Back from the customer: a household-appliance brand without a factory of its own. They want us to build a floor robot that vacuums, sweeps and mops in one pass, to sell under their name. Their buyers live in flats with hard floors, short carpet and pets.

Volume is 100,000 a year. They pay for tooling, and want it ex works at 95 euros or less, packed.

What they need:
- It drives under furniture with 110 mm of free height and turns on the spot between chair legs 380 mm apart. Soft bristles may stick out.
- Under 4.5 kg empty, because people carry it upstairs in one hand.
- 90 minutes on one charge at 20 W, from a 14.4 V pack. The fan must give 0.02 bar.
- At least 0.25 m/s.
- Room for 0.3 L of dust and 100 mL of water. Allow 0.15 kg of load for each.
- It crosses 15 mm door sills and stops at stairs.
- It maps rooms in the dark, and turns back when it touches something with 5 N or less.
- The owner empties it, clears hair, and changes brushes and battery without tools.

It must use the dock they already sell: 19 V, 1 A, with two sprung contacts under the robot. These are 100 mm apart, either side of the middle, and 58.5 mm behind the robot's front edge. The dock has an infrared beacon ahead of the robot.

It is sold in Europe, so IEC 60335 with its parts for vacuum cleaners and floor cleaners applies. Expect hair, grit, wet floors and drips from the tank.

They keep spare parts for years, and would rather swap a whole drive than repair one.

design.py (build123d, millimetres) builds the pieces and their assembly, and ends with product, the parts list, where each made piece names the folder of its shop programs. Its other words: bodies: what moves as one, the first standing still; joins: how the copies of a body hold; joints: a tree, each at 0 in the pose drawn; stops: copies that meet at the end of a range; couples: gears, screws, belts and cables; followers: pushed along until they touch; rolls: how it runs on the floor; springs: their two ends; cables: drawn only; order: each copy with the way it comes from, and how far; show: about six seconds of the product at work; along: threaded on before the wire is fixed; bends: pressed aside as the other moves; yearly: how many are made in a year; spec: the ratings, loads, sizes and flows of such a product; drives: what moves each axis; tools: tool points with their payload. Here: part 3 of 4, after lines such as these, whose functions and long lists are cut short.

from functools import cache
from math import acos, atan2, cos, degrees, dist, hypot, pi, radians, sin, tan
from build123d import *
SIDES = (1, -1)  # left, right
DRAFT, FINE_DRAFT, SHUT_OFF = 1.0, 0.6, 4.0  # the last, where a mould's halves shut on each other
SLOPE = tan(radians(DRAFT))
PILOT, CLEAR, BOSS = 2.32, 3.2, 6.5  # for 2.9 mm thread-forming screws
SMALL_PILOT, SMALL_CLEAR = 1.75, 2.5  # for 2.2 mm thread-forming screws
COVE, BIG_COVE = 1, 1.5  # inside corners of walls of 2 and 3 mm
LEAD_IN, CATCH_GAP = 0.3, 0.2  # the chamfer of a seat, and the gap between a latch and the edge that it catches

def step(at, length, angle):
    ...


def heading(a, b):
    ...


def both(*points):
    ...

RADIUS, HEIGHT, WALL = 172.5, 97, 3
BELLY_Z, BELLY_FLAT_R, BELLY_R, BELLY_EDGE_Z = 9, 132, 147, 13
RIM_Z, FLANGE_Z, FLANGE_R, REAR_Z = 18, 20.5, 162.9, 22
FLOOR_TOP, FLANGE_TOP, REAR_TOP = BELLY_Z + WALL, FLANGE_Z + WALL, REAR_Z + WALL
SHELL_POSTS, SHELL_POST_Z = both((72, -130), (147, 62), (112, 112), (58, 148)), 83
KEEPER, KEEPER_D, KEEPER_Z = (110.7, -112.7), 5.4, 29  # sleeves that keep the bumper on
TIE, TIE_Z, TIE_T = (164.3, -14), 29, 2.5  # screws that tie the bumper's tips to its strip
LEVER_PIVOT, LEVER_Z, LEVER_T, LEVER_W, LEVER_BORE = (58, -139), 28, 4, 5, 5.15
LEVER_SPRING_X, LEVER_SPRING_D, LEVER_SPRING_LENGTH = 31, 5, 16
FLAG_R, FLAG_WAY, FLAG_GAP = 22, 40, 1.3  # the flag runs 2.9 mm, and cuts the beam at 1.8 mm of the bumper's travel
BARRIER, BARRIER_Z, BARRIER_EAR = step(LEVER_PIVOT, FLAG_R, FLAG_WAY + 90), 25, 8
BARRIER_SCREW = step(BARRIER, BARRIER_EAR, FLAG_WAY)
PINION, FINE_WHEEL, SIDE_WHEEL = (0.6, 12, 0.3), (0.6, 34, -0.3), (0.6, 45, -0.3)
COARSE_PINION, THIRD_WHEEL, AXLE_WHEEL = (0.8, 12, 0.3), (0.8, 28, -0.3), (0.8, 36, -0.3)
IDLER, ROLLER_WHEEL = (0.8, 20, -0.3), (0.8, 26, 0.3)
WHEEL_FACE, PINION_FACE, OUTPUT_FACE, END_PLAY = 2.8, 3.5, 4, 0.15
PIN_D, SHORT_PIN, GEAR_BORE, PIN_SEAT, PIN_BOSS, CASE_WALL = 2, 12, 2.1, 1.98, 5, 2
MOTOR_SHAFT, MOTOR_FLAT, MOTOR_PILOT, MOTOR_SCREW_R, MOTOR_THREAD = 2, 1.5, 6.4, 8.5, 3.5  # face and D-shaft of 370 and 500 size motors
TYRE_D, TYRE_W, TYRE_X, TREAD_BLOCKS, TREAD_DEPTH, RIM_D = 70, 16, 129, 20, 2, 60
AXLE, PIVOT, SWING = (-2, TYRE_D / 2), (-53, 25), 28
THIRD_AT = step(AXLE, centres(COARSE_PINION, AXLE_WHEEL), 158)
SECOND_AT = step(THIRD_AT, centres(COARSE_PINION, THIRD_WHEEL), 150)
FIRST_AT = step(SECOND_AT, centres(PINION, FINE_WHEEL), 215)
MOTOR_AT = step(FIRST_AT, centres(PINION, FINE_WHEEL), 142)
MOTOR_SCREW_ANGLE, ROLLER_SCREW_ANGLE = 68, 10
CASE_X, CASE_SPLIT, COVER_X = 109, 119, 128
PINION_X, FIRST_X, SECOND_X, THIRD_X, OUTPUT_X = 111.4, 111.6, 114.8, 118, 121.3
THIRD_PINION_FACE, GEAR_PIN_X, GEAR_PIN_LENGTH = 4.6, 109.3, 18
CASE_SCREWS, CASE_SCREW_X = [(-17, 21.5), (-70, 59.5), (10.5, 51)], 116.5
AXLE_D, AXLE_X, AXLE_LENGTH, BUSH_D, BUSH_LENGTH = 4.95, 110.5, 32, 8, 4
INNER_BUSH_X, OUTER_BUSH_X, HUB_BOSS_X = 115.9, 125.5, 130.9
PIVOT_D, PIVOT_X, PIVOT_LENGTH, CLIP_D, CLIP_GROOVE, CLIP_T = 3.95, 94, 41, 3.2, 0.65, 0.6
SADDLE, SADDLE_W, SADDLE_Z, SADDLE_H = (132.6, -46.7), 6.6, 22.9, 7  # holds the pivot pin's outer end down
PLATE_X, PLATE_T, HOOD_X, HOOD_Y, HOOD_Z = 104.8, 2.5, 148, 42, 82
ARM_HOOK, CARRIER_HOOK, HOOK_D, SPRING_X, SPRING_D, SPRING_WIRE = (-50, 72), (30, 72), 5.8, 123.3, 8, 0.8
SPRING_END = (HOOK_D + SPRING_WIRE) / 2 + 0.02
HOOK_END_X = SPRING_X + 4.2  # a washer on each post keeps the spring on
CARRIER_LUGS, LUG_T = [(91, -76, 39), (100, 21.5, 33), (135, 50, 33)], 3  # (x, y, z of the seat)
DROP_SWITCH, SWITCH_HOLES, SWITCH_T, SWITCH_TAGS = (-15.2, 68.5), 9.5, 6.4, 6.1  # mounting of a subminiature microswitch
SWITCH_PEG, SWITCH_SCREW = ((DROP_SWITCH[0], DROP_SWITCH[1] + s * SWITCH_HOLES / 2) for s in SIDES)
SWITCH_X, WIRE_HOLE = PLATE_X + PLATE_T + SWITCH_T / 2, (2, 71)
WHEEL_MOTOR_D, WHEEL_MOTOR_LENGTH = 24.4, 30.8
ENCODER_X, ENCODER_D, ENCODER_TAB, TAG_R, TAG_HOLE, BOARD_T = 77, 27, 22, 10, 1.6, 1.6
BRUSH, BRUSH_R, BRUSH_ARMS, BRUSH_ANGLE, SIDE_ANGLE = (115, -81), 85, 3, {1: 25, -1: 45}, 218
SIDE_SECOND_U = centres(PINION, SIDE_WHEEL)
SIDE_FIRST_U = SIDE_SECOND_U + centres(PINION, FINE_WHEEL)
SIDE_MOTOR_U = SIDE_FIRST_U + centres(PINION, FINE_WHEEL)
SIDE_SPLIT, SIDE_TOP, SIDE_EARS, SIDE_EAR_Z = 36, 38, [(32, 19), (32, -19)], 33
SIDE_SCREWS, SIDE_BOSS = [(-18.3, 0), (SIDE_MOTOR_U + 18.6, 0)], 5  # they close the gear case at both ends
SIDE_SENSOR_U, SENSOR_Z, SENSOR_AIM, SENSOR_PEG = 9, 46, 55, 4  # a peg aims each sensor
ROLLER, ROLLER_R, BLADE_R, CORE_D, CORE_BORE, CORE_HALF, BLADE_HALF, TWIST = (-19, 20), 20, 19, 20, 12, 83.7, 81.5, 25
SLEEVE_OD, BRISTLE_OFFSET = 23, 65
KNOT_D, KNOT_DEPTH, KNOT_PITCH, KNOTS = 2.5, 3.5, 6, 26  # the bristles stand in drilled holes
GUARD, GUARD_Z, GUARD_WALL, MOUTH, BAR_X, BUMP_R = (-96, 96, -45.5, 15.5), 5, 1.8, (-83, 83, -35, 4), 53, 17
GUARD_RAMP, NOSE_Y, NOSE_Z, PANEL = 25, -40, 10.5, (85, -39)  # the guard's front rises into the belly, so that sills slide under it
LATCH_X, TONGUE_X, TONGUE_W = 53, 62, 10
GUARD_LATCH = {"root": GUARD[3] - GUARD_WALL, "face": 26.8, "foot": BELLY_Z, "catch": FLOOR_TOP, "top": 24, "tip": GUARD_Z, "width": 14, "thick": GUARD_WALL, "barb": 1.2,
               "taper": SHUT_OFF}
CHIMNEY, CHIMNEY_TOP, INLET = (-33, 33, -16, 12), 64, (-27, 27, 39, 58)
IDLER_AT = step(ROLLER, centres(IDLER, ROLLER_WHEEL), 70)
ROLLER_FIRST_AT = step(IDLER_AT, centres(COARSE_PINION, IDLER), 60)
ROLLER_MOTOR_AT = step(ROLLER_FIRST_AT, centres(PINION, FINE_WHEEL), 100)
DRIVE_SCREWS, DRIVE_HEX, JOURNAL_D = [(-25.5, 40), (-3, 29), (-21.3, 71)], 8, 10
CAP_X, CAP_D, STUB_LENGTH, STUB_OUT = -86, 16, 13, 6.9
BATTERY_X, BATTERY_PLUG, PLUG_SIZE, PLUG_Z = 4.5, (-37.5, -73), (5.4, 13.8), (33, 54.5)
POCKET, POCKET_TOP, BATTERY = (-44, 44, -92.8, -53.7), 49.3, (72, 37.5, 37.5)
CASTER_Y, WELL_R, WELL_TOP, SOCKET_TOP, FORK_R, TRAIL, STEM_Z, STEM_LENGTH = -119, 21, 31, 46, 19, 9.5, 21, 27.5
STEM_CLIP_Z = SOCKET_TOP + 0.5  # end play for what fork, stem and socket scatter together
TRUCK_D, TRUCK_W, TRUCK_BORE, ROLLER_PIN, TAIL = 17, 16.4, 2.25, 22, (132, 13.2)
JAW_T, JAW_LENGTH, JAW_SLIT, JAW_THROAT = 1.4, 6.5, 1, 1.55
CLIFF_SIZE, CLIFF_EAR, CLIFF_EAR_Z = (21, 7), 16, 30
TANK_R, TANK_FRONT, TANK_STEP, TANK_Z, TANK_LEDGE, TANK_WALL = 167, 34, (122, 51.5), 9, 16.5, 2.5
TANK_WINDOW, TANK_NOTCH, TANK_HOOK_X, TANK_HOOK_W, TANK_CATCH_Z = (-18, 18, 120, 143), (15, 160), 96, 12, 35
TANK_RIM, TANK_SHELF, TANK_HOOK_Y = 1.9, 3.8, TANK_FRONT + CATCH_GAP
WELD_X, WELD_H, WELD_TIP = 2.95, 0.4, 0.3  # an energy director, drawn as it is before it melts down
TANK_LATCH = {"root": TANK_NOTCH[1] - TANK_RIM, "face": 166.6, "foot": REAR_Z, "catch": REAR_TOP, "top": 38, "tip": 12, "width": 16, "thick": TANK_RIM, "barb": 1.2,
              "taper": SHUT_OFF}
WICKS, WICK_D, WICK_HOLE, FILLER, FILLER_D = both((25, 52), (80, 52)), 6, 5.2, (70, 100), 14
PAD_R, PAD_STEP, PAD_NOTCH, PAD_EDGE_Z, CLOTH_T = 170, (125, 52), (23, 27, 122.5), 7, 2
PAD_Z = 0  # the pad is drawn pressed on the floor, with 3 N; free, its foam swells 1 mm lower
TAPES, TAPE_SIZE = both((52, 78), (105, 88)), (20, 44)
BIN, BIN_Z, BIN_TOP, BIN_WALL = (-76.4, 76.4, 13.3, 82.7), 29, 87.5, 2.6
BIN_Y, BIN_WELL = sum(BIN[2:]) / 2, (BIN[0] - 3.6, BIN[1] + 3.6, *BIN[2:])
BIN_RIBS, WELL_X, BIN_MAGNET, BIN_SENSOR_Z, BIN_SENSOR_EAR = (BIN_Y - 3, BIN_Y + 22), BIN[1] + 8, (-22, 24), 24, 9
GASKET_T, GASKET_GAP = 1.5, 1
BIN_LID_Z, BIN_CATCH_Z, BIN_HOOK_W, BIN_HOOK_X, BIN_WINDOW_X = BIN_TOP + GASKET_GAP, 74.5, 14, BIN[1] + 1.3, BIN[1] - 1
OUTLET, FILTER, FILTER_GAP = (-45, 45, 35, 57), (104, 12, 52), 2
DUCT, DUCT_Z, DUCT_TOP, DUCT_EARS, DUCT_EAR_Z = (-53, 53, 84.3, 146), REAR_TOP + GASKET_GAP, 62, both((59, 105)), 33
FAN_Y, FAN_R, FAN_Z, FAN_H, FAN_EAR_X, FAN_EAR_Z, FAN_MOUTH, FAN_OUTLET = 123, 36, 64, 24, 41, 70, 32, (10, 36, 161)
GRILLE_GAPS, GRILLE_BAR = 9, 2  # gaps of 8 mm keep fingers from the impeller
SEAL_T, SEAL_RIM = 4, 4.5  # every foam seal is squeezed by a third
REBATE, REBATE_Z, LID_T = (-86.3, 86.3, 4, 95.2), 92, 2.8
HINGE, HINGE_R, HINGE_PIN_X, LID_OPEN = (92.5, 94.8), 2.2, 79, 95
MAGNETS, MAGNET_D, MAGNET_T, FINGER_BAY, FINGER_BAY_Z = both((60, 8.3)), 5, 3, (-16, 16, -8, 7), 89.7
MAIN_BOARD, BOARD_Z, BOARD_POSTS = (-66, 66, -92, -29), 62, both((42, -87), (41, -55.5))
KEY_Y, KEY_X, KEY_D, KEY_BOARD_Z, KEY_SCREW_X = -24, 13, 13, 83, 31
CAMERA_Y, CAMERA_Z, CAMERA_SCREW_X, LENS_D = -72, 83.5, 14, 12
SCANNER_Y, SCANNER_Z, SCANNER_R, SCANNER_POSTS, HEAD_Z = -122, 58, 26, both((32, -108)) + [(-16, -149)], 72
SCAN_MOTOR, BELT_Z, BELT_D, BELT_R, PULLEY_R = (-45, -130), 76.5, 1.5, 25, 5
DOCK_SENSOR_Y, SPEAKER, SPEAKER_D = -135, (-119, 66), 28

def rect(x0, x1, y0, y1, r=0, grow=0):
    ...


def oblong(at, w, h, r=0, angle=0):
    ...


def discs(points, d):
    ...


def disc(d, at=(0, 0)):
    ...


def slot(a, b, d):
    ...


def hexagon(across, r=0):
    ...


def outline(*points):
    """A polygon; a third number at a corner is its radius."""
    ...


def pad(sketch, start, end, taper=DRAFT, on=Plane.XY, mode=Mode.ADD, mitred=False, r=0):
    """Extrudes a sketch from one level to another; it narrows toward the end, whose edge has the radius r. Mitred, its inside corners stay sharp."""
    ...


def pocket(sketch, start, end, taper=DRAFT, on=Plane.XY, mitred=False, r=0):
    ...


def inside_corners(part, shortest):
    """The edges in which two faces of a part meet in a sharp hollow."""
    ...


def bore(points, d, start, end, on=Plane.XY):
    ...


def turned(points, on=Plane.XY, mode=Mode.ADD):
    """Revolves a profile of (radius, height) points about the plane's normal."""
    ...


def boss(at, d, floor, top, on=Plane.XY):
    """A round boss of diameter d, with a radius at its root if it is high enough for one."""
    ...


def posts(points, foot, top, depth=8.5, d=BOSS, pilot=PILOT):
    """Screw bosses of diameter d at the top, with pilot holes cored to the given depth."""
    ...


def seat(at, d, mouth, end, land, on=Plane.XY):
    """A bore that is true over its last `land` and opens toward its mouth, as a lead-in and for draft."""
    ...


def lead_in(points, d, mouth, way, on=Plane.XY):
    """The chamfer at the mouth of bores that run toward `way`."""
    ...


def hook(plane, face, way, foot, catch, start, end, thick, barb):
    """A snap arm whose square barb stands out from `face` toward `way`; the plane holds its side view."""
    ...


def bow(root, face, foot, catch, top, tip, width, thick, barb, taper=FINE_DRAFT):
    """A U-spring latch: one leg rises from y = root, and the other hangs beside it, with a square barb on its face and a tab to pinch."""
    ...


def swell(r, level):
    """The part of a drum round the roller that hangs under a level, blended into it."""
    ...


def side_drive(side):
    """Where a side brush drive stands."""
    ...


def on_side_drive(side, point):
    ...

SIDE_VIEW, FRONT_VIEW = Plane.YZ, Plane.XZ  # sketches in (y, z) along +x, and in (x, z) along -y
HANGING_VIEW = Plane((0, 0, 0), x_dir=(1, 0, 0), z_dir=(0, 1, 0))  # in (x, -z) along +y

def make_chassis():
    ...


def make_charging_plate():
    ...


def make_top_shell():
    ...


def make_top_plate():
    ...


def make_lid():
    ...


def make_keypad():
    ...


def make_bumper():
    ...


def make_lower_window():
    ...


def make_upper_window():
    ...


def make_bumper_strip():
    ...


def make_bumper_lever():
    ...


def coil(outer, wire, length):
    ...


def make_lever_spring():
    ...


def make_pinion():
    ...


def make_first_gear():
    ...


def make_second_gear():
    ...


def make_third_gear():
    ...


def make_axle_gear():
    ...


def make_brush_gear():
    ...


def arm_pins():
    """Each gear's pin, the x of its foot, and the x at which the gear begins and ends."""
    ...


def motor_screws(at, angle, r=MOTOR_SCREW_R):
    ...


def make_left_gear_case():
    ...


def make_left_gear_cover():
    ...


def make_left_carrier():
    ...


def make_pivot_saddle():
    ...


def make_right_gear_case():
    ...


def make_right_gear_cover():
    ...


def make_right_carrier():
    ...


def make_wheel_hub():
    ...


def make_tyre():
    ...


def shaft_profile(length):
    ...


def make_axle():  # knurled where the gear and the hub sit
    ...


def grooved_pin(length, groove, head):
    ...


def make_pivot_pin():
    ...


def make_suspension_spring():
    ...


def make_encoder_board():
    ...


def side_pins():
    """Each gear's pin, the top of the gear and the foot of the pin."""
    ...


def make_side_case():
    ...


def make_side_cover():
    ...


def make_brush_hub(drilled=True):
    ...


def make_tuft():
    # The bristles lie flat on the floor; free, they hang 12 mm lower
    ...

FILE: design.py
def knots(turn=0):
    """Where the knots of a bristle row enter the core, looking into it; they are all drilled one way."""
    places = [(k - (KNOTS - 1) / 2) * KNOT_PITCH for k in range(KNOTS)]
    way = Vector(0, *step((0, 0), -1, BRISTLE_OFFSET + turn))
    return [Plane((x, *step((0, 0), CORE_D / 2, twisted(x, BRISTLE_OFFSET + turn))), z_dir=way) for x in places if abs(abs(x) - BAR_X) > KNOT_PITCH / 2]


def make_roller_core():
    with BuildPart() as p:
        pad(disc(CORE_D), -CORE_HALF, CORE_HALF, 0, SIDE_VIEW)
        bore([(0, 0)], CORE_BORE, -CORE_HALF, CORE_HALF, SIDE_VIEW)
        with Locations(*knots(), *knots(180)):
            Cylinder(KNOT_D / 2, 2 * (KNOT_DEPTH + 1.5), mode=Mode.SUBTRACT)
    return p.part


def twisted(x, angle):
    return angle + TWIST * ((x / BLADE_HALF) ** 2 - 0.5)


def wound(section, half, angle):
    """Sections of a row that curves along the roller, turned furthest at its ends."""
    places = [half * k / 4 for k in range(-4, 5)]
    return [SIDE_VIEW.offset(x) * (Rot(0, 0, twisted(x, angle)) * section) for x in places]


def make_roller_blades():
    with BuildPart() as p:
        pad(disc(SLEEVE_OD), -CORE_HALF + 1, CORE_HALF - 1, 0, SIDE_VIEW)
        loft(wound(outline((-BLADE_R, -0.5), (0, -1.4), (BLADE_R, -0.5), (BLADE_R, 0.5), (0, 1.4), (-BLADE_R, 0.5)), BLADE_HALF, 0))
        for s in SIDES:
            pocket(rect(-BLADE_HALF + 2, BLADE_HALF - 2, s * 0.6, s * 8.4), 0, s * SLEEVE_OD, 0)  # where the bristles stand
            for way in SIDES:
                pocket(oblong((s * BAR_X, way * 19), 5.5, 9), -8, 8, 0)  # where the guard's bars cross
        bore([(0, 0)], CORE_D, -CORE_HALF, CORE_HALF, SIDE_VIEW)
    return p.part


def make_bristle_row():
    # The bristles end at the floor; free, they are 1 mm longer
    with BuildPart() as p:
        loft(wound(outline((9, -0.8), (12, -1.1), (ROLLER_R - 0.3, -3.4), (ROLLER_R - 0.3, 3.4), (12, 1.1), (9, 0.8)), BLADE_HALF - 3, BRISTLE_OFFSET))
        bore([(0, 0)], CORE_D + 0.04, -CORE_HALF, CORE_HALF, SIDE_VIEW)
        with BuildSketch(Plane.XY.offset(11.5)):
            with GridLocations(KNOT_PITCH, 0, KNOTS - 1, 1):
                Rectangle(0.5, 40)
            with Locations(*both((BAR_X, 0))):
                Rectangle(5.5, 40)
        extrude(amount=10, mode=Mode.SUBTRACT)
        for s in SIDES:
            pocket(rect(s * BAR_X - 2.75, s * BAR_X + 2.75, 11, 20), 0, 12, 0)
        with Locations(*[knot.offset(KNOT_DEPTH) for knot in knots()]):
            Cylinder(KNOT_D / 2 + 0.03, KNOT_DEPTH + 0.8, align=(Align.CENTER, Align.CENTER, Align.MAX))
    return p.part


def roller_plug():
    with BuildPart() as p:
        pad(disc(CORE_D), 0, 1.3, 0)
        pad(disc(CORE_BORE - 0.06), 0, -8, FINE_DRAFT)
    return p.part

def make_drive_plug():
    with BuildPart() as p:
        add(roller_plug())
        pocket(hexagon(DRIVE_HEX + 0.45, 0.7), 1.5, -8, FINE_DRAFT, mitred=True)
    return p.part


def make_idle_plug():
    with BuildPart() as p:
        add(roller_plug())
        pad(disc(7.6), 1.3, 2.1, 0)
        seat((0, 0), AXLE_D - 0.08, 2.1, STUB_OUT - STUB_LENGTH, 4.5)
    return p.part


def make_roller_stub():  # knurled where it sits in the plug
    with BuildPart() as p:
        turned(shaft_profile(STUB_LENGTH))
    return p.part


def make_bearing_cap():
    with BuildPart() as p:
        pad(disc(CAP_D), 0, 6, FINE_DRAFT)
        bore([(0, 0)], BUSH_D - 0.04, 0, BUSH_LENGTH)
        lead_in([(0, 0)], BUSH_D - 0.04, 0, 1)
        bore([(0, 0)], AXLE_D + 1, 0, BUSH_LENGTH + 0.8)
    return p.part


def guard_ramp(rise=0):
    """The side view of what lies under the guard's ramp and its face."""
    slope, nose = tan(radians(GUARD_RAMP)), BELLY_Z + 0.2
    foot = GUARD[2] + (nose - GUARD_Z) / slope
    return outline((GUARD[2] - 4, nose + 4 * slope + rise), (foot, GUARD_Z + rise), (GUARD[3] + 1, GUARD_Z + rise), (GUARD[3] + 1, 0), (GUARD[2] - 4, 0))


def make_guard():
    top, floor, (x0, x1, y0, y1) = BELLY_Z, GUARD_Z + GUARD_WALL, GUARD
    plan = outline((x0, y0, 4), (x1, y0, 4), (x1, y1, 1), (x0, y1, 1))
    with BuildPart() as room:
        pad(rect(*GUARD, 4, -GUARD_WALL), top, GUARD_Z, 2)
        pad(rect(*GUARD, 4, -GUARD_WALL), top, NOSE_Z, 0)
        pocket(guard_ramp(GUARD_WALL), x0, x1, 0, SIDE_VIEW)
    with BuildPart() as p:
        pad(plan, top, GUARD_Z, 2)
        fillet(p.faces().sort_by(Axis.Z)[0].edges(), 0.7)
        pad(plan & rect(x0, x1, y0, NOSE_Y), top, NOSE_Z, 0)
        pocket(guard_ramp(), x0 - 1, x1 + 1, 0, SIDE_VIEW)
        add(room.part, mode=Mode.SUBTRACT)
        with BuildPart(mode=Mode.SUBTRACT):  # the seam round the inner panel
            pad(rect(-PANEL[0], PANEL[0], PANEL[1], 30, 0, 0.3) - rect(-PANEL[0], PANEL[0], PANEL[1], 30, 0, -0.3), 0, top, 0)
            pad(guard_ramp(0.4), x0, x1, 0, SIDE_VIEW, Mode.INTERSECT)
        pad(rect(*MOUTH[:2], MOUTH[3] + 0.2, MOUTH[3] + 8.2), GUARD_Z, GUARD_Z - 2, 60)  # the scraper lip, ramped all round
        pad(rect(*MOUTH[:2], MOUTH[3] + 0.2, MOUTH[3] + 2.2), floor - 0.5, top)
        pocket(rect(*MOUTH), 0, top, 0)
        # the ends swell round the roller's drive and bearing, and two bars cross the mouth
        for s in SIDES:
            x = s * BAR_X
            pad(rect(x - 1.5, x + 1.5, MOUTH[2] - 1, MOUTH[3] + 1), GUARD_Z, floor, 0)
            for start, end, inner in ((s * MOUTH[1], s * (x1 - 0.9), s * (x1 - GUARD_WALL - 0.3)), (x - 1.5, x + 1.5, x + 1.5)):
                pad(swell(BUMP_R, GUARD_Z), start, end, 0, SIDE_VIEW)
                bore([ROLLER], 2 * (BUMP_R - GUARD_WALL), start, inner, SIDE_VIEW)
        bore([ROLLER], 28.4, MOUTH[1], x1 + 1, SIDE_VIEW)
        pad(oblong((CAP_X - 3, ROLLER[0]), 2, 9), ROLLER[1] - BUMP_R + 1.2, ROLLER[1] - CAP_D / 2)  # holds the bearing cap up
        # it swings on two tongues at the front; behind, a pinch of 6 N on each tab frees a latch
        for s in SIDES:
            tongue = [(y0 - 2.4, NOSE_Z), (y0 + 0.3, NOSE_Z), (y0 + 0.3, NOSE_Z - 0.7), (y0 + 3, NOSE_Z - 1), (y0 + 1.2, NOSE_Z + 1.6), (y0 - 2.4, NOSE_Z + 1.6, 0.8)]
            pad(outline(*tongue), s * TONGUE_X - TONGUE_W / 2, s * TONGUE_X + TONGUE_W / 2, 0, SIDE_VIEW)
            add(Pos(X=s * LATCH_X) * bow(**GUARD_LATCH))
    return p.part


# Caster

def dome(grow):
    with BuildPart() as p:
        r, low, wide = FORK_R + grow, 7.5 - grow, 21
        with BuildSketch(Plane.XZ):
            with BuildLine():
                RadiusArc((0, low), (r, wide), -(r * r + (wide - low) ** 2) / (2 * (wide - low)))
                Polyline((r, wide), (r + 0.2, WELL_TOP - 1.5), (0, WELL_TOP - 1.5), (0, low))
            make_face()
        revolve(axis=Axis.Z)
    return p.part


def pin_jaws(axle):
    """Cuts the seat of a roller's pin, which snaps past a springy jaw on each side, so that the roller pulls out for cleaning."""
    (y, z), w = axle, JAW_THROAT / 2
    jaw = y - PIN_D / 2 - JAW_T, y - PIN_D / 2
    throat = outline((y - 1.3, z - 3.2), (y + 1.3, z - 3.2), (y + w, z - 0.9), (y + w, z), (y - w, z), (y - w, z - 0.9))
    pocket(disc(PIN_D + 0.02, axle) + throat, -ROLLER_PIN / 2 - 0.1, ROLLER_PIN / 2 + 0.1, 0, SIDE_VIEW)
    pocket(rect(-20, 20, jaw[1], jaw[1] + JAW_SLIT), z, z + JAW_LENGTH, FINE_DRAFT)
    for s in SIDES:
        pocket(rect(s * (ROLLER_PIN / 2 + 0.1), s * 20, jaw[1], jaw[1] + JAW_SLIT), z, z - 4, 0)
    pocket(rect(-20, 20, jaw[0] - JAW_SLIT - 0.3, jaw[0]), z - 4, z + JAW_LENGTH, FINE_DRAFT)


def make_caster_fork():
    half, axle = TRUCK_W / 2 + 0.4, (TRAIL, TRUCK_D / 2)
    bay = (-half, half, TRAIL - TRUCK_D / 2 - 1, 30)
    with BuildPart() as room:
        add(dome(-2.5))
        pocket(rect(*bay, 1, 2.6), 0, TRUCK_D + 3.5)
        pocket(disc(9.5), 0, WELL_TOP)
    with BuildPart() as p:
        add(dome(0))
        for x in (-5.5, 0, 5.5):
            with BuildPart(mode=Mode.ADD):
                add(dome(0.8))
                pad(rect(x - 0.85, x + 0.85, -30, -1), WELL_TOP, 0, FINE_DRAFT, mode=Mode.INTERSECT)
        with BuildPart():  # the cheeks
            pad(outline((TRAIL - 3, 19), (TRAIL - 3, axle[1] - 3, 1.5), (TRAIL + 3.3, axle[1] - 3, 2.5), (TRAIL + 4.5, 19)), -20, 20, 0, SIDE_VIEW)
            pad(oblong((0, TRAIL), 2 * half + 8, 30), 20, 0, mode=Mode.INTERSECT)
        add(room.part, mode=Mode.SUBTRACT)
        pocket(rect(*bay, 1, 0.3), 0, TRUCK_D + 1)
        pad(disc(8), WELL_TOP - 2, WELL_TOP, 0)
        seat((0, 0), PIVOT_D - 0.08, WELL_TOP, STEM_Z, 3.8)
        pin_jaws(axle)  # one in each cheek; they let go at 20 N
    return p.part


def make_caster_roller():
    r, w = TRUCK_D / 2, TRUCK_W / 2
    with BuildPart() as p:
        with BuildSketch(Plane.XZ):
            with BuildLine():
                ThreePointArc((r - 1.6, -w), (r, 0), (r - 1.6, w))
                Polyline((r - 1.6, w), (r - 2.9, w), (r - 3.1, 1.5), (2.7, 1.5), (2.5, w), (TRUCK_BORE / 2, w),
                         (TRUCK_BORE / 2, -w), (2.5, -w), (2.7, -1.5), (r - 3.1, -1.5), (r - 2.9, -w), (r - 1.6, -w))
            make_face()
        revolve(axis=Axis.Z)
    return p.part


def make_roller_pin():
    return make_dowel(ROLLER_PIN)


def make_caster_stem():
    return grooved_pin(STEM_LENGTH, STEM_CLIP_Z - STEM_Z, False)


# Bin, filter and fan duct

def bin_face(y, z):
    """The y of the bin's front or rear face at a height."""
    return y + (BIN_TOP - z) * tan(radians(DRAFT)) * (1 if y < 50 else -1)


def filter_front(z):
    return bin_face(BIN[3], z) - BIN_WALL - FILTER_GAP - FILTER[1]


def make_bin():
    w, front = FILTER[0], filter_front(BIN_Z + BIN_WALL)
    with BuildPart() as p:
        pad(rect(*BIN, 5), BIN_TOP, BIN_Z)
        chamfer(p.faces().sort_by(Axis.Z)[0].edges(), 1.2)  # leads it in between the seals
        for s in SIDES:
            pad(oblong((s * BIN[1], BIN_Y), 2, BIN_HOOK_W + 2), BIN_TOP, BIN_CATCH_Z)
            pad(oblong((s * (BIN[1] + 0.5), 2 * BIN_Y - BIN_RIBS[1]), 5, 2.6), BIN_TOP, BIN_Z + 1.5, FINE_DRAFT)  # a key: turned round, it stands 10 mm high
        pocket(rect(*BIN, 5, -BIN_WALL), BIN_TOP, BIN_Z + BIN_WALL, r=BIN_WALL / 2)
        boss(BIN_MAGNET, MAGNET_D + 3.4, BIN_Z + BIN_WALL, BIN_Z + MAGNET_T + 1.8)
        bore([BIN_MAGNET], MAGNET_D + 0.1, BIN_Z, BIN_Z + MAGNET_T + 0.05)
        for s in SIDES:
            x = w / 2 + 0.1
            guide = [(x, BIN[3] - 2), (x, front), (x - 5, front), (x - 5, front - 2.4), (x + 2.4, front - 2.4), (x + 2.4, BIN[3] - 2)]
            pad(outline(*[(s * u, v) for u, v in guide]), BIN_Z + 1, BIN_TOP - 6, FINE_DRAFT, mitred=True)
        keys = [e for e in inside_corners(p.part, 40) if abs(e.center().X) > BIN[1] - 2]
        guides = [e for e in inside_corners(p.part, 1) if w / 2 - 6 < abs(e.center().X) < BIN[1] - 2 and (abs(e.center().X) > w / 2 + 1.2 or e.center().Y < front - 1)]
        fillet(keys + guides, COVE)  # the filter's seat stays square
        pocket(rect(*INLET, 3), -BIN[2], -BIN[2] - 4.4, 0, FRONT_VIEW)
        pocket(rect(*OUTLET, 3), -BIN[3], -BIN[3] + 4.4, 0, FRONT_VIEW)
    return p.part


def make_bin_lid():
    top, rear = BIN_LID_Z + BIN_WALL, filter_front(BIN_LID_Z)
    grip, near, far = rear - 18.5, BIN_Y - BIN_HOOK_W / 2, BIN_Y + BIN_HOOK_W / 2
    with BuildPart() as p:
        pad(rect(*BIN, 5, 0.3), BIN_LID_Z, top, 0)
        pad(rect(*BIN, 5, -BIN_WALL - 0.15), BIN_LID_Z, BIN_TOP - 3.6)
        pocket(rect(*BIN, 5, -BIN_WALL - 2), BIN_TOP - 3.6, BIN_LID_Z)
        # two finger wells with the grip between them; their back presses the filter on its seal
        with BuildPart() as wells:
            pad(oblong((0, grip), 50, 2 * (rear - grip), 6), BIN_LID_Z, BIN_LID_Z - 12.5)
            chamfer(wells.faces().sort_by(Axis.Z)[0].edges(), 1.4)
        fillet([e for e in inside_corners(p.part, 1) if abs((e @ 0).X) < BIN[1] / 2], BIN_WALL / 2)
        pad(oblong((0, grip), 40, 2.8, 1), top, HEIGHT - LID_T - 0.5)
        for s in SIDES:
            pocket(rect(-22.4, 22.4, grip + s * 1.5, grip + s * 15.9, 3.4), top, BIN_LID_Z - 10, r=BIN_WALL / 2)
            # a latch at each end
            pad(rect(s * (BIN[1] - 1), s * (BIN_HOOK_X + 1.8), near - 5, far + 5, 1), BIN_LID_Z, top, 0)
            pocket(rect(s * BIN_WINDOW_X, s * (BIN_HOOK_X - 0.15), near, far), BIN_LID_Z, top, 0)
            with BuildPart():
                hook(HANGING_VIEW, s * BIN_HOOK_X, -s, -BIN_LID_Z, -BIN_CATCH_Z, near, far, 1.6, 1.25)
                pad(oblong((s * BIN_HOOK_X, BIN_Y), 10, BIN_HOOK_W), BIN_LID_Z, BIN_CATCH_Z - 4, SHUT_OFF, mode=Mode.INTERSECT)
    return p.part


def gasket(outside, inside, thick):
    with BuildPart() as p:
        pad(outside, 0, thick, 0)
        pocket(inside, 0, thick, 0)
    return p.part


def make_bin_seal():
    return gasket(rect(*BIN, 5, 0.4), rect(*BIN, 5, -BIN_WALL - 0.1), GASKET_T)


def make_filter_seal():
    lift = BIN_WALL / 2  # its lower edge keeps clear of the radius at the bin's floor
    at, w, high = (0, -lift / 2), FILTER[0], FILTER[2] - lift
    return gasket(oblong(at, w, high, 1), oblong(at, w - 8, high - 6.4, 1), FILTER_GAP + 1)


def make_bin_flap():
    with BuildPart() as p:
        pad(oblong((0, 2.5), INLET[1] - INLET[0] + 4, INLET[3] - INLET[2] + 9, 2), 0, 0.5, 0)
    return p.part


def seal(box):
    size = (box[1] - box[0], box[3] - box[2])
    return gasket(oblong((0, 0), size[0] + 2 * SEAL_RIM, size[1] + 2 * SEAL_RIM, 3), oblong((0, 0), *size, 3), SEAL_T)


def make_inlet_seal():
    return seal(INLET)


def make_outlet_seal():
    return seal(OUTLET)


def make_fan_seal():
    with BuildPart() as p:
        pad(disc(FAN_MOUTH + 14), 0, FAN_Z - DUCT_TOP + 1, 0)
        bore([(0, 0)], FAN_MOUTH, 0, 5)
    return p.part


def make_exhaust_foam():
    with BuildPart() as p:
        pad(oblong((0, 0), FAN_OUTLET[1] - FAN_OUTLET[0], FAN_H, 1), 0, 3, 0)
    return p.part


def duct_plan(inset):
    x, front, rear = DUCT[1] - inset, DUCT[2] + inset, DUCT[3] - inset
    return outline((-x, front, 5.5 - inset), (x, front, 5.5 - inset), (x, rear, 22 - inset), (-x, rear, 22 - inset))


def make_duct_seal():
    return gasket(duct_plan(-0.5), duct_plan(WALL + 0.4), GASKET_T)


def make_fan_duct():
    with BuildPart() as p:
        pad(duct_plan(0), DUCT_Z, DUCT_TOP)
        pad(slot(*DUCT_EARS, 10), DUCT_EAR_Z, DUCT_EAR_Z + LUG_T, 0)
        pocket(duct_plan(WALL - 0.1), DUCT_Z, DUCT_TOP - WALL + 0.1, r=BIG_COVE)
        posts(both((FAN_EAR_X, FAN_Y)), DUCT_TOP, FAN_EAR_Z)
        bore([(0, FAN_Y)], FAN_MOUTH, DUCT_TOP - 3, DUCT_TOP)
        bore(DUCT_EARS, CLEAR, DUCT_EAR_Z, DUCT_EAR_Z + LUG_T)
        pitch = (OUTLET[1] - OUTLET[0] + GRILLE_BAR) / GRILLE_GAPS
        with BuildSketch(mode=Mode.PRIVATE) as grille:
            with Locations((0, sum(OUTLET[2:]) / 2)), GridLocations(pitch, 0, GRILLE_GAPS, 1):
                RectangleRounded(pitch - GRILLE_BAR, OUTLET[3] - OUTLET[2], 3)
        pocket(grille.sketch, -DUCT[2] + 1, -DUCT[2] - 4, 0, FRONT_VIEW)
    return p.part


# Tank and pad

def rear_plan(radius, corner, notch, inset, tip_r, notch_r):
    """The rear of the disc, stepped round the wheels and notched at the tail."""
    x, y, front = corner[0] - inset, corner[1] + inset, TANK_FRONT + inset
    with BuildSketch() as s:
        add(outline((-200, 200), (-200, y), (-x, y, 4 + inset), (-x, front, 11 - inset), (x, front, 11 - inset), (x, y, 4 + inset), (200, y), (200, 200)))
        Circle(radius - inset, mode=Mode.INTERSECT)
        foot, mouth, depth = notch[0] + inset, notch[1] + inset, notch[2] - inset
        add(outline((-mouth, 175), (-foot, depth, notch_r + inset), (foot, depth, notch_r + inset), (mouth, 175)), mode=Mode.SUBTRACT)
        rim = [v for v in s.vertices() if abs(hypot(v.X, v.Y) - radius + inset) < 0.01]
        fillet(rim, tip_r - inset)
    return s.sketch


def tank_plan(inset):
    return rear_plan(TANK_R, TANK_STEP, (TANK_NOTCH[0] - 2, TANK_NOTCH[0] + 6, TANK_NOTCH[1]), inset, 6, 1)


def pad_plan(inset):
    return rear_plan(PAD_R, PAD_STEP, PAD_NOTCH, inset, 9, 3)


def make_tank():
    top, floor, shelf = REAR_Z, TANK_Z + TANK_WALL, TANK_LEDGE - WELD_H
    flank = WELD_TIP / 2 + WELD_H  # the energy director runs round the ledge and round the window
    levels = [(0, top, (top - TANK_Z) * SLOPE, TANK_Z, Mode.ADD), (TANK_RIM, top, TANK_RIM + (top - shelf) * SLOPE, shelf, Mode.SUBTRACT),
              (WELD_X - flank, shelf, WELD_X - WELD_TIP / 2, TANK_LEDGE, Mode.ADD), (WELD_X + WELD_TIP / 2, TANK_LEDGE, WELD_X + flank, shelf, Mode.SUBTRACT),
              (TANK_SHELF, shelf, TANK_SHELF + (shelf - floor) * SLOPE, floor, Mode.SUBTRACT)]
    with BuildPart() as p:
        for inset, start, further, end, mode in levels:
            loft([Pos(Z=start) * tank_plan(inset), Pos(Z=end) * tank_plan(further)], ruled=True, mode=mode)
        pad(rect(*TANK_WINDOW, 3, 3.2), floor, shelf)
        pad(rect(*TANK_WINDOW, 3, 1.6 + flank), shelf, TANK_LEDGE, 45)
        pocket(rect(*TANK_WINDOW, 3, 1.6 - WELD_TIP / 2), TANK_LEDGE, shelf, 45)
        pocket(rect(*TANK_WINDOW, 3), TANK_Z, TANK_LEDGE + 1)
        for x, y in both((45, 75), (105, 80)) + [(0, 75)]:  # baffles, which stay clear of the top
            pad(oblong((x, y), 1.6, 44), floor, shelf - 0.3)
        bore(WICKS, WICK_HOLE, TANK_Z, floor)
        # it hangs on two square hooks at the front, and a latch in the tail's notch lets go when pressed with 5 N
        for x in (TANK_HOOK_X, -TANK_HOOK_X):
            with BuildPart():
                hook(SIDE_VIEW, TANK_HOOK_Y, -1, top, TANK_CATCH_Z, x - TANK_HOOK_W, x + TANK_HOOK_W, TANK_RIM - CATCH_GAP, 1.3)
                pad(oblong((x, TANK_HOOK_Y), TANK_HOOK_W, 10), top, TANK_CATCH_Z + 4, SHUT_OFF, mode=Mode.INTERSECT)
        add(bow(**TANK_LATCH))
    return p.part


def make_tank_top():
    with BuildPart() as p:
        pad(tank_plan(2.2), TANK_LEDGE, TANK_LEDGE + TANK_WALL, 0)
        pocket(rect(*TANK_WINDOW, 3), TANK_LEDGE, REAR_Z, 0)
        bore([FILLER], FILLER_D, TANK_LEDGE, REAR_Z)
    return p.part


def make_tank_plug():  # its wall is squeezed by 15%, and air comes in through its middle
    r = FILLER_D / 2
    with BuildPart() as p:
        turned([(0.5, 2), (r + 3, 2), (r + 3, 0), (r + 0.35, 0), (r + 0.35, -TANK_WALL), (r + 0.9, -TANK_WALL - 0.2), (r - 0.5, -4.2), (r - 2.2, -4.2), (r - 2, 0), (0.5, 0)])
    return p.part


def make_wick():
    with BuildPart() as p:
        pad(disc(WICK_D), 0, 4, 0)
    return p.part


def make_pad_cloth():
    with BuildPart() as p:
        pad(pad_plan(0), PAD_EDGE_Z, PAD_Z, 45)
        pocket(pad_plan(CLOTH_T * 2 ** 0.5), PAD_EDGE_Z, PAD_Z + CLOTH_T, 45)
    return p.part


def make_pad_foam():
    with BuildPart() as p:
        pad(pad_plan(7.8), PAD_EDGE_Z - 5, PAD_EDGE_Z, 0)
    return p.part


def make_pad_backing():
    with BuildPart() as p:
        pad(pad_plan(0), PAD_EDGE_Z, PAD_EDGE_Z + 1, 0)
    return p.part


# Boards

def board(box, holes, d):
    with BuildPart() as p:
        pad(rect(*box, 3), 0, BOARD_T, 0)
        bore(holes, d, 0, BOARD_T)
    return p.part


def make_main_board():
    return board(MAIN_BOARD, BOARD_POSTS, CLEAR)


KEY_BOARD = (-KEY_SCREW_X - 5, KEY_SCREW_X + 5, -13, 13)


def make_key_board():
    return board(KEY_BOARD, both((KEY_SCREW_X, 0)), SMALL_CLEAR)


# Bought parts

def make_tapping_screw(d, length, head, high):
    with BuildPart() as p:
        turned([(0, -length), (0.1 * d, -length), (d / 2, 0.8 * d - length), (d / 2, 0), (head / 2, 0), (head / 2, 0.55 * high), (0.33 * head, high), (0, high)])
        for angle in (0, 90):
            pocket(oblong((0, 0), 0.5 * head, 0.12 * head, 0, angle), high, high / 2, 0)
    return p.part


def make_motor_screw():  # with a locking patch
    with BuildPart() as p:
        turned([(0, -5), (0.95, -5), (1.25, -4.7), (1.25, 0), (2.5, 0), (2.5, 0.94), (1.45, 2.1), (0, 2.1)])
        for angle in (0, 90):
            pocket(oblong((0, 0), 2.5, 0.6, 0, angle), 2.1, 1, 0)
    return p.part


def make_dowel(length):
    with BuildPart() as p:
        turned([(0, 0), (0.8, 0), (PIN_D / 2, 0.2), (PIN_D / 2, length - 0.2), (0.8, length), (0, length)])
    return p.part


def make_ring(inside, outside, high):
    return coil(outside, (outside - inside) / 2, high)


def make_clip():
    with BuildPart() as p:
        add(make_ring(CLIP_D, 7, CLIP_T))
        pocket(outline((0, -1.35), (4, -1.5), (4, 1.5), (0, 1.35)), 0, CLIP_T, 0)
    return p.part


def make_motor(d, length, shaft=MOTOR_SHAFT, pilot=MOTOR_PILOT, screw_r=MOTOR_SCREW_R):
    """A can motor's stator; its face is at z = 0 and its shaft points along +z."""
    r = shaft / 2 + 0.03
    with BuildPart() as p:
        turned([(r, 1.5), (pilot / 2, 1.5), (pilot / 2, 0), (d / 2, 0, 0.8), (d / 2, -length, 0.5), (3, -length), (3, -length - 1), (r, -length - 1),
                (r, 2 - length), (d / 2 - 3, 2 - length), (d / 2 - 3, -MOTOR_THREAD), (r, -MOTOR_THREAD)])
        bore(motor_screws((0, 0), 0, screw_r), 2.5, 0, -MOTOR_THREAD)
        for s in SIDES:
            pad(disc(3, (s * TAG_R, 0)), -length, -length - 1.2, 0)
            pad(disc(1.5, (s * TAG_R, 0)), -length, -length - 3.4, 0)
    return p.part


def make_rotor(d, length, tail, shaft=6.2, flat=3.8, shaft_d=MOTOR_SHAFT, across=MOTOR_FLAT):
    r = shaft_d / 2
    with BuildPart() as p:
        turned([(0, shaft), (r - 0.2, shaft), (r, shaft - 0.2), (r, -3.7), (d / 2 - 3.4, -3.7), (d / 2 - 3.4, 2.2 - length), (r, 2.2 - length), (r, -length - tail), (0, -length - tail)])
        if flat:
            pocket(rect(across - r, 2, -2, 2), shaft, shaft - flat, 0)
    return p.part


def make_drop_switch():
    with BuildPart() as p:
        pad(rect(-9.9, 9.9, -7.3, 2.9, 0.6), 0, SWITCH_T, 0)
        for x in (-8, 0, 8):
            pad(rect(x - 0.3, x + 0.3, 2, SWITCH_TAGS), 2, 4.4, 0)
        bore(both((SWITCH_HOLES / 2, 0)), 2.4, 0, SWITCH_T)
        add(make_switch_lever(), mode=Mode.SUBTRACT)
    return p.part


def make_switch_lever():  # free; the rib on the horn's post clicks it, 8.8 mm from the holes, at 24 of the wheel's 25 mm of drop, and presses it 0.9 mm further
    with BuildPart() as p:
        pad(outline((-9, -3), (-9, -7.8), (5.5, -13.4), (5.6, -13.1), (-8.7, -7.6), (-8.7, -3)), 1.2, SWITCH_T - 1.2, 0)
    return p.part


def make_rocker():
    with BuildPart() as p:
        pad(oblong((0, 0), 21, 15, 0.8), 0, 2, 0)
        pad(oblong((0, 0), 19, 12.7), 0, -11, 0)
        pad(outline((-8.3, 2), (8.3, 2), (8.3, 5.1), (0, 3.1), (-8.3, 3.1)), -5, 5, 0, FRONT_VIEW)
        for s in SIDES:
            pad(outline((s * 9.4, -WALL), (s * 10, -WALL), (s * 9.4, -8)), -3, 3, 0, FRONT_VIEW)
        for x in (-3.5, 3.5):
            pad(oblong((x, 0), 0.8, 4.8), -11, -17.1, 0)
    return p.part


def make_battery():
    length, wide, high = BATTERY
    with BuildPart() as p:
        pad(oblong((0, high / 2), wide, high, 9.3), -length / 2, length / 2, 0, SIDE_VIEW)
    return p.part


def make_battery_plug():
    """Plug and socket as mated; the socket snaps into the pocket's roof, and the plug is pulled from below."""
    (w, length), (low, high) = PLUG_SIZE, PLUG_Z
    with BuildPart() as p:
        pad(oblong((0, 0), w, length, 0.4), low, high, 0)
        pad(oblong((0, 0), w + 2.4, length + 3, 0.4), POCKET_TOP + WALL, high - 1, 0)
        for s in SIDES:
            pad(outline((s * (length / 2 - 0.1), POCKET_TOP), (s * (length / 2 + 0.7), POCKET_TOP), (s * (length / 2 - 0.1), POCKET_TOP - 5)), -1.8, 1.8, 0, SIDE_VIEW)
    return p.part


def make_magnet():
    with BuildPart() as p:
        pad(disc(MAGNET_D), 0, MAGNET_T, 0)
        chamfer(p.edges().filter_by(GeomType.CIRCLE), 0.15)
    return p.part


def make_cliff_sensor():
    w, h = CLIFF_SIZE
    with BuildPart() as p:
        pad(oblong((0, 0), w, h, 1), FLANGE_Z - FLANGE_TOP + 0.6, 0, 0)
        for s in SIDES:
            pad(oblong((s * 5, 0), 9, h - 2, 0.8), FLANGE_Z - FLANGE_TOP, 0, 0)
        pad(oblong((0, 0), w + 2, h + 1.6, 1), 0, 12, 0)
        pad(slot((8, 0), (CLIFF_EAR, 0), 5), CLIFF_EAR_Z - FLANGE_TOP, CLIFF_EAR_Z - FLANGE_TOP + 1.6, 0)
        bore([(CLIFF_EAR, 0)], SMALL_CLEAR, 0, 12)
    return p.part


def make_wall_sensor():
    with BuildPart() as p:
        pad(slot((0, 0), (8, 0), 6), 0, 1.6, 0)
        pad(rect(7, 15, -9, 9, 1), -3, 7, 0)
        pad(discs([(-4.5, 2), (4.5, 2)], 5), 15, 16.5, 0, SIDE_VIEW)
        bore([(0, 0)], SMALL_CLEAR, 0, 2)
        pad(disc(1.5, (SENSOR_PEG, 0)), 0, -2, 0)
    return p.part


def make_bin_sensor():
    with BuildPart() as p:
        pad(oblong((0, 0), 10, 6, 1), 0, 4, 0)
        pad(slot((0, 0), (BIN_SENSOR_EAR, 0), 5), 0, 1.6, 0)
        bore([(BIN_SENSOR_EAR, 0)], SMALL_CLEAR, 0, 2)
        pad(disc(1.5), 0, -2, 0)
    return p.part


def make_barrier():
    with BuildPart() as p:
        pad(oblong((0, 0), 12.6, 6), 0, 9, 0)
        pocket(oblong((0, 0), 6, 7), 2.2, 9, 0)
        pad(slot((0, 0), (0, BARRIER_EAR), 6), 0, 1.6, 0)
        bore([(0, BARRIER_EAR)], SMALL_CLEAR, 0, 2)
        pad(disc(1.5), 0, -2, 0)
    return p.part


def make_camera():
    with BuildPart() as p:
        pad(oblong((0, 0), 2 * CAMERA_SCREW_X + 7, 16, 2), 0, BOARD_T, 0)
        turned([(0, BOARD_T), (LENS_D / 2, BOARD_T), (LENS_D / 2, 12.2), (4, 12.2), (3.5, 11.6), (0, 12.4)])
        pad(oblong((0, 3), 10, 5), 0, -3, 0)
        bore(both((CAMERA_SCREW_X, 0)), SMALL_CLEAR, 0, BOARD_T)
    return p.part


def make_speaker():
    with BuildPart() as p:
        turned([(0, 2), (11, 0.8), (12, 0), (SPEAKER_D / 2, 0), (SPEAKER_D / 2, 3), (8, 4.5), (8, 8), (0, 8)])
    return p.part


def make_fan_housing():
    x0, x1, end = FAN_OUTLET
    with BuildPart() as p:
        pad(disc(2 * FAN_R), 0, FAN_H, 0)
        pad(rect(x0, x1, 0, end - FAN_Y), 0, FAN_H, 0)
        pad(slot((-FAN_EAR_X, 0), (FAN_EAR_X, 0), 9), FAN_EAR_Z - FAN_Z, FAN_EAR_Z - FAN_Z + LUG_T, 0)
        bore([(0, 0)], 2 * FAN_R - 4, 2, FAN_H - 2)
        pocket(rect(x0 + 2, x1 - 2, 0, end), 2, FAN_H - 2, 0)
        bore([(0, 0)], FAN_MOUTH, 0, 2)
        pad(disc(24), FAN_H - 2, 14, 0)  # the motor's stator
        bore([(0, 0)], 3.06, 14, FAN_H - 1)
        bore(both((FAN_EAR_X, 0)), CLEAR, 0, FAN_H)
    return p.part


def make_fan_impeller():
    with BuildPart() as p:
        pad(disc(58), 12.3, 13.8, 0)
        pad(disc(3), 8, FAN_H - 1.2, 0)
        for angle in range(0, 360, 40):
            pad(oblong(step((0, 0), 19.5, angle), 19, 1, 0, angle + 35), 3, 12.3, 0)
    return p.part


def make_filter():
    w, depth, high = FILTER
    with BuildPart() as p:
        pad(rect(-w / 2, w / 2, 0, high), 0, depth, 0, FRONT_VIEW)
        pocket(rect(4 - w / 2, w / 2 - 4, 3, high - 3), 0, depth, 0, FRONT_VIEW)
        folds = [(3 - w / 2 + k * (w - 6) / 24, -1.5 - (depth - 4) * (k % 2)) for k in range(25)]
        pad(outline(*folds, *[(x, y - 1.2) for x, y in folds[::-1]]), 2, high - 2, 0)
    return p.part


def make_scanner_base():
    motor, top = (SCAN_MOTOR[0], SCAN_MOTOR[1] - SCANNER_Y), HEAD_Z - SCANNER_Z
    ears = [(x, y - SCANNER_Y) for x, y in SCANNER_POSTS]
    with BuildPart() as p:
        pad(disc(2 * SCANNER_R), 0, top, 0)
        for ear in ears:
            pad(slot((0, 0), ear, 9), 0, LUG_T, 0)
        pad(slot((0, 0), motor, 24), top - CASE_WALL, top, 0)
        bore([(0, 0)], 25.06, 5, top)
        bore(ears, CLEAR, 0, LUG_T)
        bore([motor], MOTOR_PILOT + 0.1, 0, top)
        bore(motor_screws(motor, 90), 2.7, 0, top)
    return p.part


def make_scanner_head():
    groove = BELT_Z - HEAD_Z
    with BuildPart() as p:
        turned([(5, -8.8), (12.5, -8.8), (12.5, 0.2), (BELT_R + 0.5, 0.2), (BELT_R + 0.5, groove - 1), (BELT_R - BELT_D / 2, groove - 0.8), (BELT_R - BELT_D / 2, groove + 0.8),
                (BELT_R + 0.5, groove + 1), (BELT_R + 0.5, groove + 2), (BELT_R - 1, groove + 2), (BELT_R - 1.5, 15, 2), (0, 15), (0, 4), (5, 4)])
        bore([(-9, 10), (9, 10)], 6.5, 17, 30, FRONT_VIEW)  # laser and receiver
    return p.part


def make_scanner_pulley():
    r = PULLEY_R - BELT_D / 2
    with BuildPart() as p:
        turned([(0.98, -2), (PULLEY_R + 0.4, -2), (PULLEY_R + 0.4, -1), (r, -0.8), (r, 0.8), (PULLEY_R + 0.4, 1), (PULLEY_R + 0.4, 2), (0.98, 2)])
    return p.part


def make_scanner_belt():
    span = dist(SCAN_MOTOR, (0, SCANNER_Y))
    lean = degrees(acos((BELT_R - PULLEY_R) / span))
    with BuildPart() as p:
        with BuildLine() as path:
            ThreePointArc(step((0, 0), BELT_R, lean), (-BELT_R, 0), step((0, 0), BELT_R, -lean))
            Line(step((0, 0), BELT_R, -lean), step((span, 0), PULLEY_R, -lean))
            ThreePointArc(step((span, 0), PULLEY_R, -lean), (span + PULLEY_R, 0), step((span, 0), PULLEY_R, lean))
            Line(step((span, 0), PULLEY_R, lean), step((0, 0), BELT_R, lean))
        with BuildSketch(Plane(path.wire() @ 0, z_dir=path.wire() % 0)):
            Circle(BELT_D / 2)
        sweep(path=path.wire())
    return p.part


def make_tape():
    with BuildPart() as p:
        pad(oblong((0, 0), *TAPE_SIZE, 2), 0, 0.5, 0)
    return p.part


# Placing

def at_z(at, z, angle=0, way=1):
    return Location(Plane((at[0], at[1], z), x_dir=(cos(radians(angle)), sin(radians(angle)), 0), z_dir=(0, 0, way)))


def at_x(side, x, at, angle=0, way=1):
    """On an axis along x at (y, z); the piece's z points outboard, or inboard with way = -1."""
    return Location(Plane((side * x, *at), x_dir=(0, cos(radians(angle)), sin(radians(angle))), z_dir=(side * way, 0, 0)))


def leaning(y, z, way, lean):
    """On a drafted face across y; the piece's z points along `way`."""
    return Location(Plane((0, y, z), x_dir=(-way, 0, 0), z_dir=(0, way * cos(radians(DRAFT)), lean * sin(radians(DRAFT)))))


def meshed(turn, train):
    """The angle at which each gear of a train stands, from (centre, gear, next centre, next gear) stages."""
    turns = []
    for a, gear, b, mate in train:
        line = heading(a, b)
        turn = line + 180 + 180 / mate[1] - (turn - line) * gear[1] / mate[1]
        turns.append(turn)
    return turns


WHEEL_TRAIN = [(AXLE, AXLE_WHEEL, THIRD_AT, COARSE_PINION), (THIRD_AT, THIRD_WHEEL, SECOND_AT, COARSE_PINION),
               (SECOND_AT, FINE_WHEEL, FIRST_AT, PINION), (FIRST_AT, FINE_WHEEL, MOTOR_AT, PINION)]
SIDE_TRAIN = [((0, 0), SIDE_WHEEL, (SIDE_SECOND_U, 0), PINION), ((SIDE_SECOND_U, 0), FINE_WHEEL, (SIDE_FIRST_U, 0), PINION),
              ((SIDE_FIRST_U, 0), FINE_WHEEL, (SIDE_MOTOR_U, 0), PINION)]

ROLLER_TRAIN = [(ROLLER, ROLLER_WHEEL, IDLER_AT, IDLER), (IDLER_AT, IDLER, ROLLER_FIRST_AT, COARSE_PINION), (ROLLER_FIRST_AT, FINE_WHEEL, ROLLER_MOTOR_AT, PINION)]
ROLLER_ANGLE = 270 - TWIST / 2
WHEEL_TURNS, ROLLER_TURNS = meshed(0, WHEEL_TRAIN), meshed(ROLLER_ANGLE, ROLLER_TRAIN)
SIDE_TURNS = {s: meshed(BRUSH_ANGLE[s] - (SIDE_ANGLE if s > 0 else 180 - SIDE_ANGLE), SIDE_TRAIN) for s in SIDES}
INLET_Z, OUTLET_Z = sum(INLET[2:]) / 2, sum(OUTLET[2:]) / 2
CASTER_AXLE = (CASTER_Y + TRAIL, TRUCK_D / 2)
SENSORS = [(on_side_drive(s, (SIDE_SENSOR_U, 0)), -90 + s * SENSOR_AIM) for s in SIDES] + [((0, DOCK_SENSOR_Y), -90)]

if __name__ == "__main__":
    screw, long_screw = (make_tapping_screw(2.9, length, 5.5, 2.4) for length in (9.5, 13))
    small_screw, case_screw, retaining_screw = (make_tapping_screw(2.2, length, 4.2, 1.83) for length in (6.5, 9.5, 13))
    motor_screw, clip, washer, bush = make_motor_screw(), make_clip(), make_ring(2.7, 8, 0.8), make_ring(5, BUSH_D, BUSH_LENGTH)
    gear_pin, short_pin, hinge_pin = (make_dowel(length) for length in (GEAR_PIN_LENGTH, SHORT_PIN, 16))
    roller_pin, saddle, stub, keeper_washer = make_roller_pin(), make_pivot_saddle(), make_roller_stub(), make_ring(2.7, 10, 0.8)
    pinion, first_gear, second_gear, third_gear = make_pinion(), make_first_gear(), make_second_gear(), make_third_gear()
    axle_gear, brush_gear, axle, hub, tyre = make_axle_gear(), make_brush_gear(), make_axle(), make_wheel_hub(), make_tyre()
    wheel_motor, wheel_rotor = make_motor(WHEEL_MOTOR_D, WHEEL_MOTOR_LENGTH), make_rotor(WHEEL_MOTOR_D, WHEEL_MOTOR_LENGTH, 7.8)
    side_motor, side_rotor = make_motor(32, 19.5), make_rotor(32, 19.5, 0.5)
    encoder_board, magnet, drop_switch = make_encoder_board(), make_ring(MOTOR_SHAFT - 0.04, 17, 3), make_drop_switch()
    switch_lever, lid_magnet = make_switch_lever(), make_magnet()
    pivot_pin, spring, lever, lever_spring = make_pivot_pin(), make_suspension_spring(), make_bumper_lever(), make_lever_spring()
    side_case, side_cover, brush_hub, tuft = make_side_case(), make_side_cover(), make_brush_hub(), make_tuft()
    bristles, truck, contact, wick, tape = make_bristle_row(), make_caster_roller(), make_charging_plate(), make_wick(), make_tape()
    cliff_sensor, wall_sensor, barrier = make_cliff_sensor(), make_wall_sensor(), make_barrier()
    home, roller = Location(), Location((0, *ROLLER), (ROLLER_ANGLE, 0, 0))
    filter_seat = Location((0, filter_front(BIN_Z + BIN_WALL) + FILTER[1], BIN_Z + BIN_WALL), (-DRAFT, 0, 0))
    assembly = Compound(children=[
        home * make_chassis(),  # Chassis-1
        home * make_top_shell(),  # Top shell-1
        home * make_top_plate(),  # Top plate-1
        *[at_z(at, SHELL_POST_Z - 2.5, 0, -1) * screw for at in SHELL_POSTS],  # Shell screw
        home * make_lid(),  # Lid-1
        *[at_x(s, HINGE_PIN_X, HINGE) * hinge_pin for s in SIDES],  # Hinge pin
        *[at_z(at, REBATE_Z + 0.05) * lid_magnet for at in MAGNETS],  # Lid magnet
        *[at_z(at, REBATE_Z - MAGNET_T - 0.05) * lid_magnet for at in MAGNETS],  # Shell magnet
        at_z((0, KEY_Y), KEY_BOARD_Z + BOARD_T) * make_keypad(),  # Keypad-1
        at_z((0, KEY_Y), KEY_BOARD_Z) * make_key_board(),  # Key board-1
        at_z((0, CAMERA_Y), CAMERA_Z) * make_camera(),  # Camera-1
        *[at_z(at, z, 0, -1) * small_screw for at, z in zip(both((KEY_SCREW_X, KEY_Y), (CAMERA_SCREW_X, CAMERA_Y)), (KEY_BOARD_Z,) * 2 + (CAMERA_Z,) * 2)],  # Top screw
        home * make_bumper(),  # Bumper-1
        home * make_lower_window(),  # Lower window-1
        home * make_upper_window(),  # Upper window-1
        home * make_bumper_strip(),  # Bumper strip-1
        *[at_z(at, TIE_Z + TIE_T) * case_screw for at in both(TIE)],  # Tie screw
        *[at_z(at, KEEPER_Z + 0.1) * keeper_washer for at in both(KEEPER)],  # Keeper washer
        *[at_z(at, KEEPER_Z + 0.9) * small_screw for at in both(KEEPER)],  # Keeper screw
        *[at_z((s * LEVER_PIVOT[0], LEVER_PIVOT[1]), LEVER_Z + LEVER_T / 2, 90 - 90 * s, s) * lever for s in SIDES],  # Bumper lever
        *[at_z(at, LEVER_Z + LEVER_T + 0.3) * washer for at in both(LEVER_PIVOT)],  # Lever washer
        *[at_z(at, LEVER_Z + LEVER_T + 1.1) * small_screw for at in both(LEVER_PIVOT)],  # Lever screw
        *[Location((s * LEVER_SPRING_X, LEVER_PIVOT[1] + LEVER_W / 2, LEVER_Z + LEVER_T / 2), (-90, 0, 0)) * lever_spring for s in SIDES],  # Lever spring
        *[at_z((s * BARRIER[0], BARRIER[1]), BARRIER_Z, s * (FLAG_WAY - 90)) * barrier for s in SIDES],  # Light barrier
        *[at_z(at, BARRIER_Z + 1.6) * small_screw for at in both(BARRIER_SCREW)],  # Barrier screw
        home * make_left_carrier(),  # Left carrier-1
        home * make_right_carrier(),  # Right carrier-1
        *[at_z((s * x, y), z + LUG_T) * screw for x, y, z in CARRIER_LUGS for s in SIDES],  # Carrier screw
        *[at_x(s, PIVOT_X, PIVOT) * pivot_pin for s in SIDES],  # Pivot pin
        *[at_x(s, COVER_X + END_PLAY, PIVOT, 20) * clip for s in SIDES],  # Pivot clip
        *[at_z(at, SADDLE_Z) * saddle for at in both(SADDLE)],  # Pivot saddle
        *[at_z(at, SADDLE_Z + SADDLE_H) * long_screw for at in both(SADDLE)],  # Saddle screw
        *[Location(Plane((s * SPRING_X, ARM_HOOK[0] - SPRING_END, ARM_HOOK[1]), x_dir=(0, 0, 1), z_dir=(0, 1, 0))) * spring for s in SIDES],  # Suspension spring
        *[at_x(s, HOOK_END_X, at) * washer for at in (ARM_HOOK, CARRIER_HOOK) for s in SIDES],  # Hook washer
        *[at_x(s, HOOK_END_X + 0.8, at) * small_screw for at in (ARM_HOOK, CARRIER_HOOK) for s in SIDES],  # Hook screw
        *[at_x(1, s * SWITCH_X - SWITCH_T / 2, DROP_SWITCH, 270) * drop_switch for s in SIDES],  # Drop switch
        *[at_x(1, s * SWITCH_X - SWITCH_T / 2, DROP_SWITCH, 270) * switch_lever for s in SIDES],  # Drop switch lever
        *[at_x(s, PLATE_X + PLATE_T + SWITCH_T, SWITCH_SCREW) * retaining_screw for s in SIDES],  # Retaining screw
        home * make_left_gear_case(),  # Left gear case-1
        home * make_right_gear_case(),  # Right gear case-1
        home * make_left_gear_cover(),  # Left gear cover-1
        home * make_right_gear_cover(),  # Right gear cover-1
        *[at_x(s, CASE_SCREW_X, at, 0, -1) * case_screw for at in CASE_SCREWS for s in SIDES],  # Case screw
        *[at_x(s, CASE_X, MOTOR_AT, MOTOR_SCREW_ANGLE) * wheel_motor for s in SIDES],  # Wheel motor
        *[at_x(s, CASE_X, MOTOR_AT, WHEEL_TURNS[3]) * wheel_rotor for s in SIDES],  # Wheel rotor
        *[at_x(s, CASE_X + CASE_WALL, at) * motor_screw for at in motor_screws(MOTOR_AT, MOTOR_SCREW_ANGLE) for s in SIDES],  # Wheel motor screw
        *[at_x(s, ENCODER_X, MOTOR_AT, MOTOR_SCREW_ANGLE + 90, -1) * encoder_board for s in SIDES],  # Encoder board
        *[at_x(s, ENCODER_X - 3.4, MOTOR_AT, 0, -1) * magnet for s in SIDES],  # Encoder magnet
        *[at_x(s, foot, at) * gear_pin for at, foot, _, _ in arm_pins() for s in SIDES],  # Wheel gear pin
        *[at_x(s, PINION_X, MOTOR_AT, WHEEL_TURNS[3]) * pinion for s in SIDES],  # Pinion
        *[at_x(s, FIRST_X, FIRST_AT, WHEEL_TURNS[2]) * first_gear for s in SIDES],  # First gear
        *[at_x(s, SECOND_X, SECOND_AT, WHEEL_TURNS[1]) * second_gear for s in SIDES],  # Second gear
        *[at_x(s, THIRD_X, THIRD_AT, WHEEL_TURNS[0]) * third_gear for s in SIDES],  # Third gear
        *[at_x(s, OUTPUT_X, AXLE) * axle_gear for s in SIDES],  # Axle gear
        *[at_x(s, AXLE_X, AXLE) * axle for s in SIDES],  # Axle
        *[at_x(s, x, AXLE) * bush for x in (INNER_BUSH_X, OUTER_BUSH_X) for s in SIDES],  # Bush
        *[at_x(s, TYRE_X, AXLE) * hub for s in SIDES],  # Wheel hub
        *[at_x(s, TYRE_X, AXLE) * tyre for s in SIDES],  # Tyre
        *[side_drive(s) * side_case for s in SIDES],  # Side case
        *[side_drive(s) * side_cover for s in SIDES],  # Side cover
        *[side_drive(s) * at_z(at, SIDE_TOP) * long_screw for at in SIDE_EARS for s in SIDES],  # Side screw
        *[side_drive(s) * at_z(at, SIDE_TOP) * small_screw for at in SIDE_SCREWS for s in SIDES],  # Side case screw
        *[side_drive(s) * at_z(at, foot) * short_pin for at, _, foot in side_pins() for s in SIDES],  # Side gear pin
        *[side_drive(s) * at_z((SIDE_MOTOR_U, 0), SIDE_TOP, 90, -1) * side_motor for s in SIDES],  # Side motor
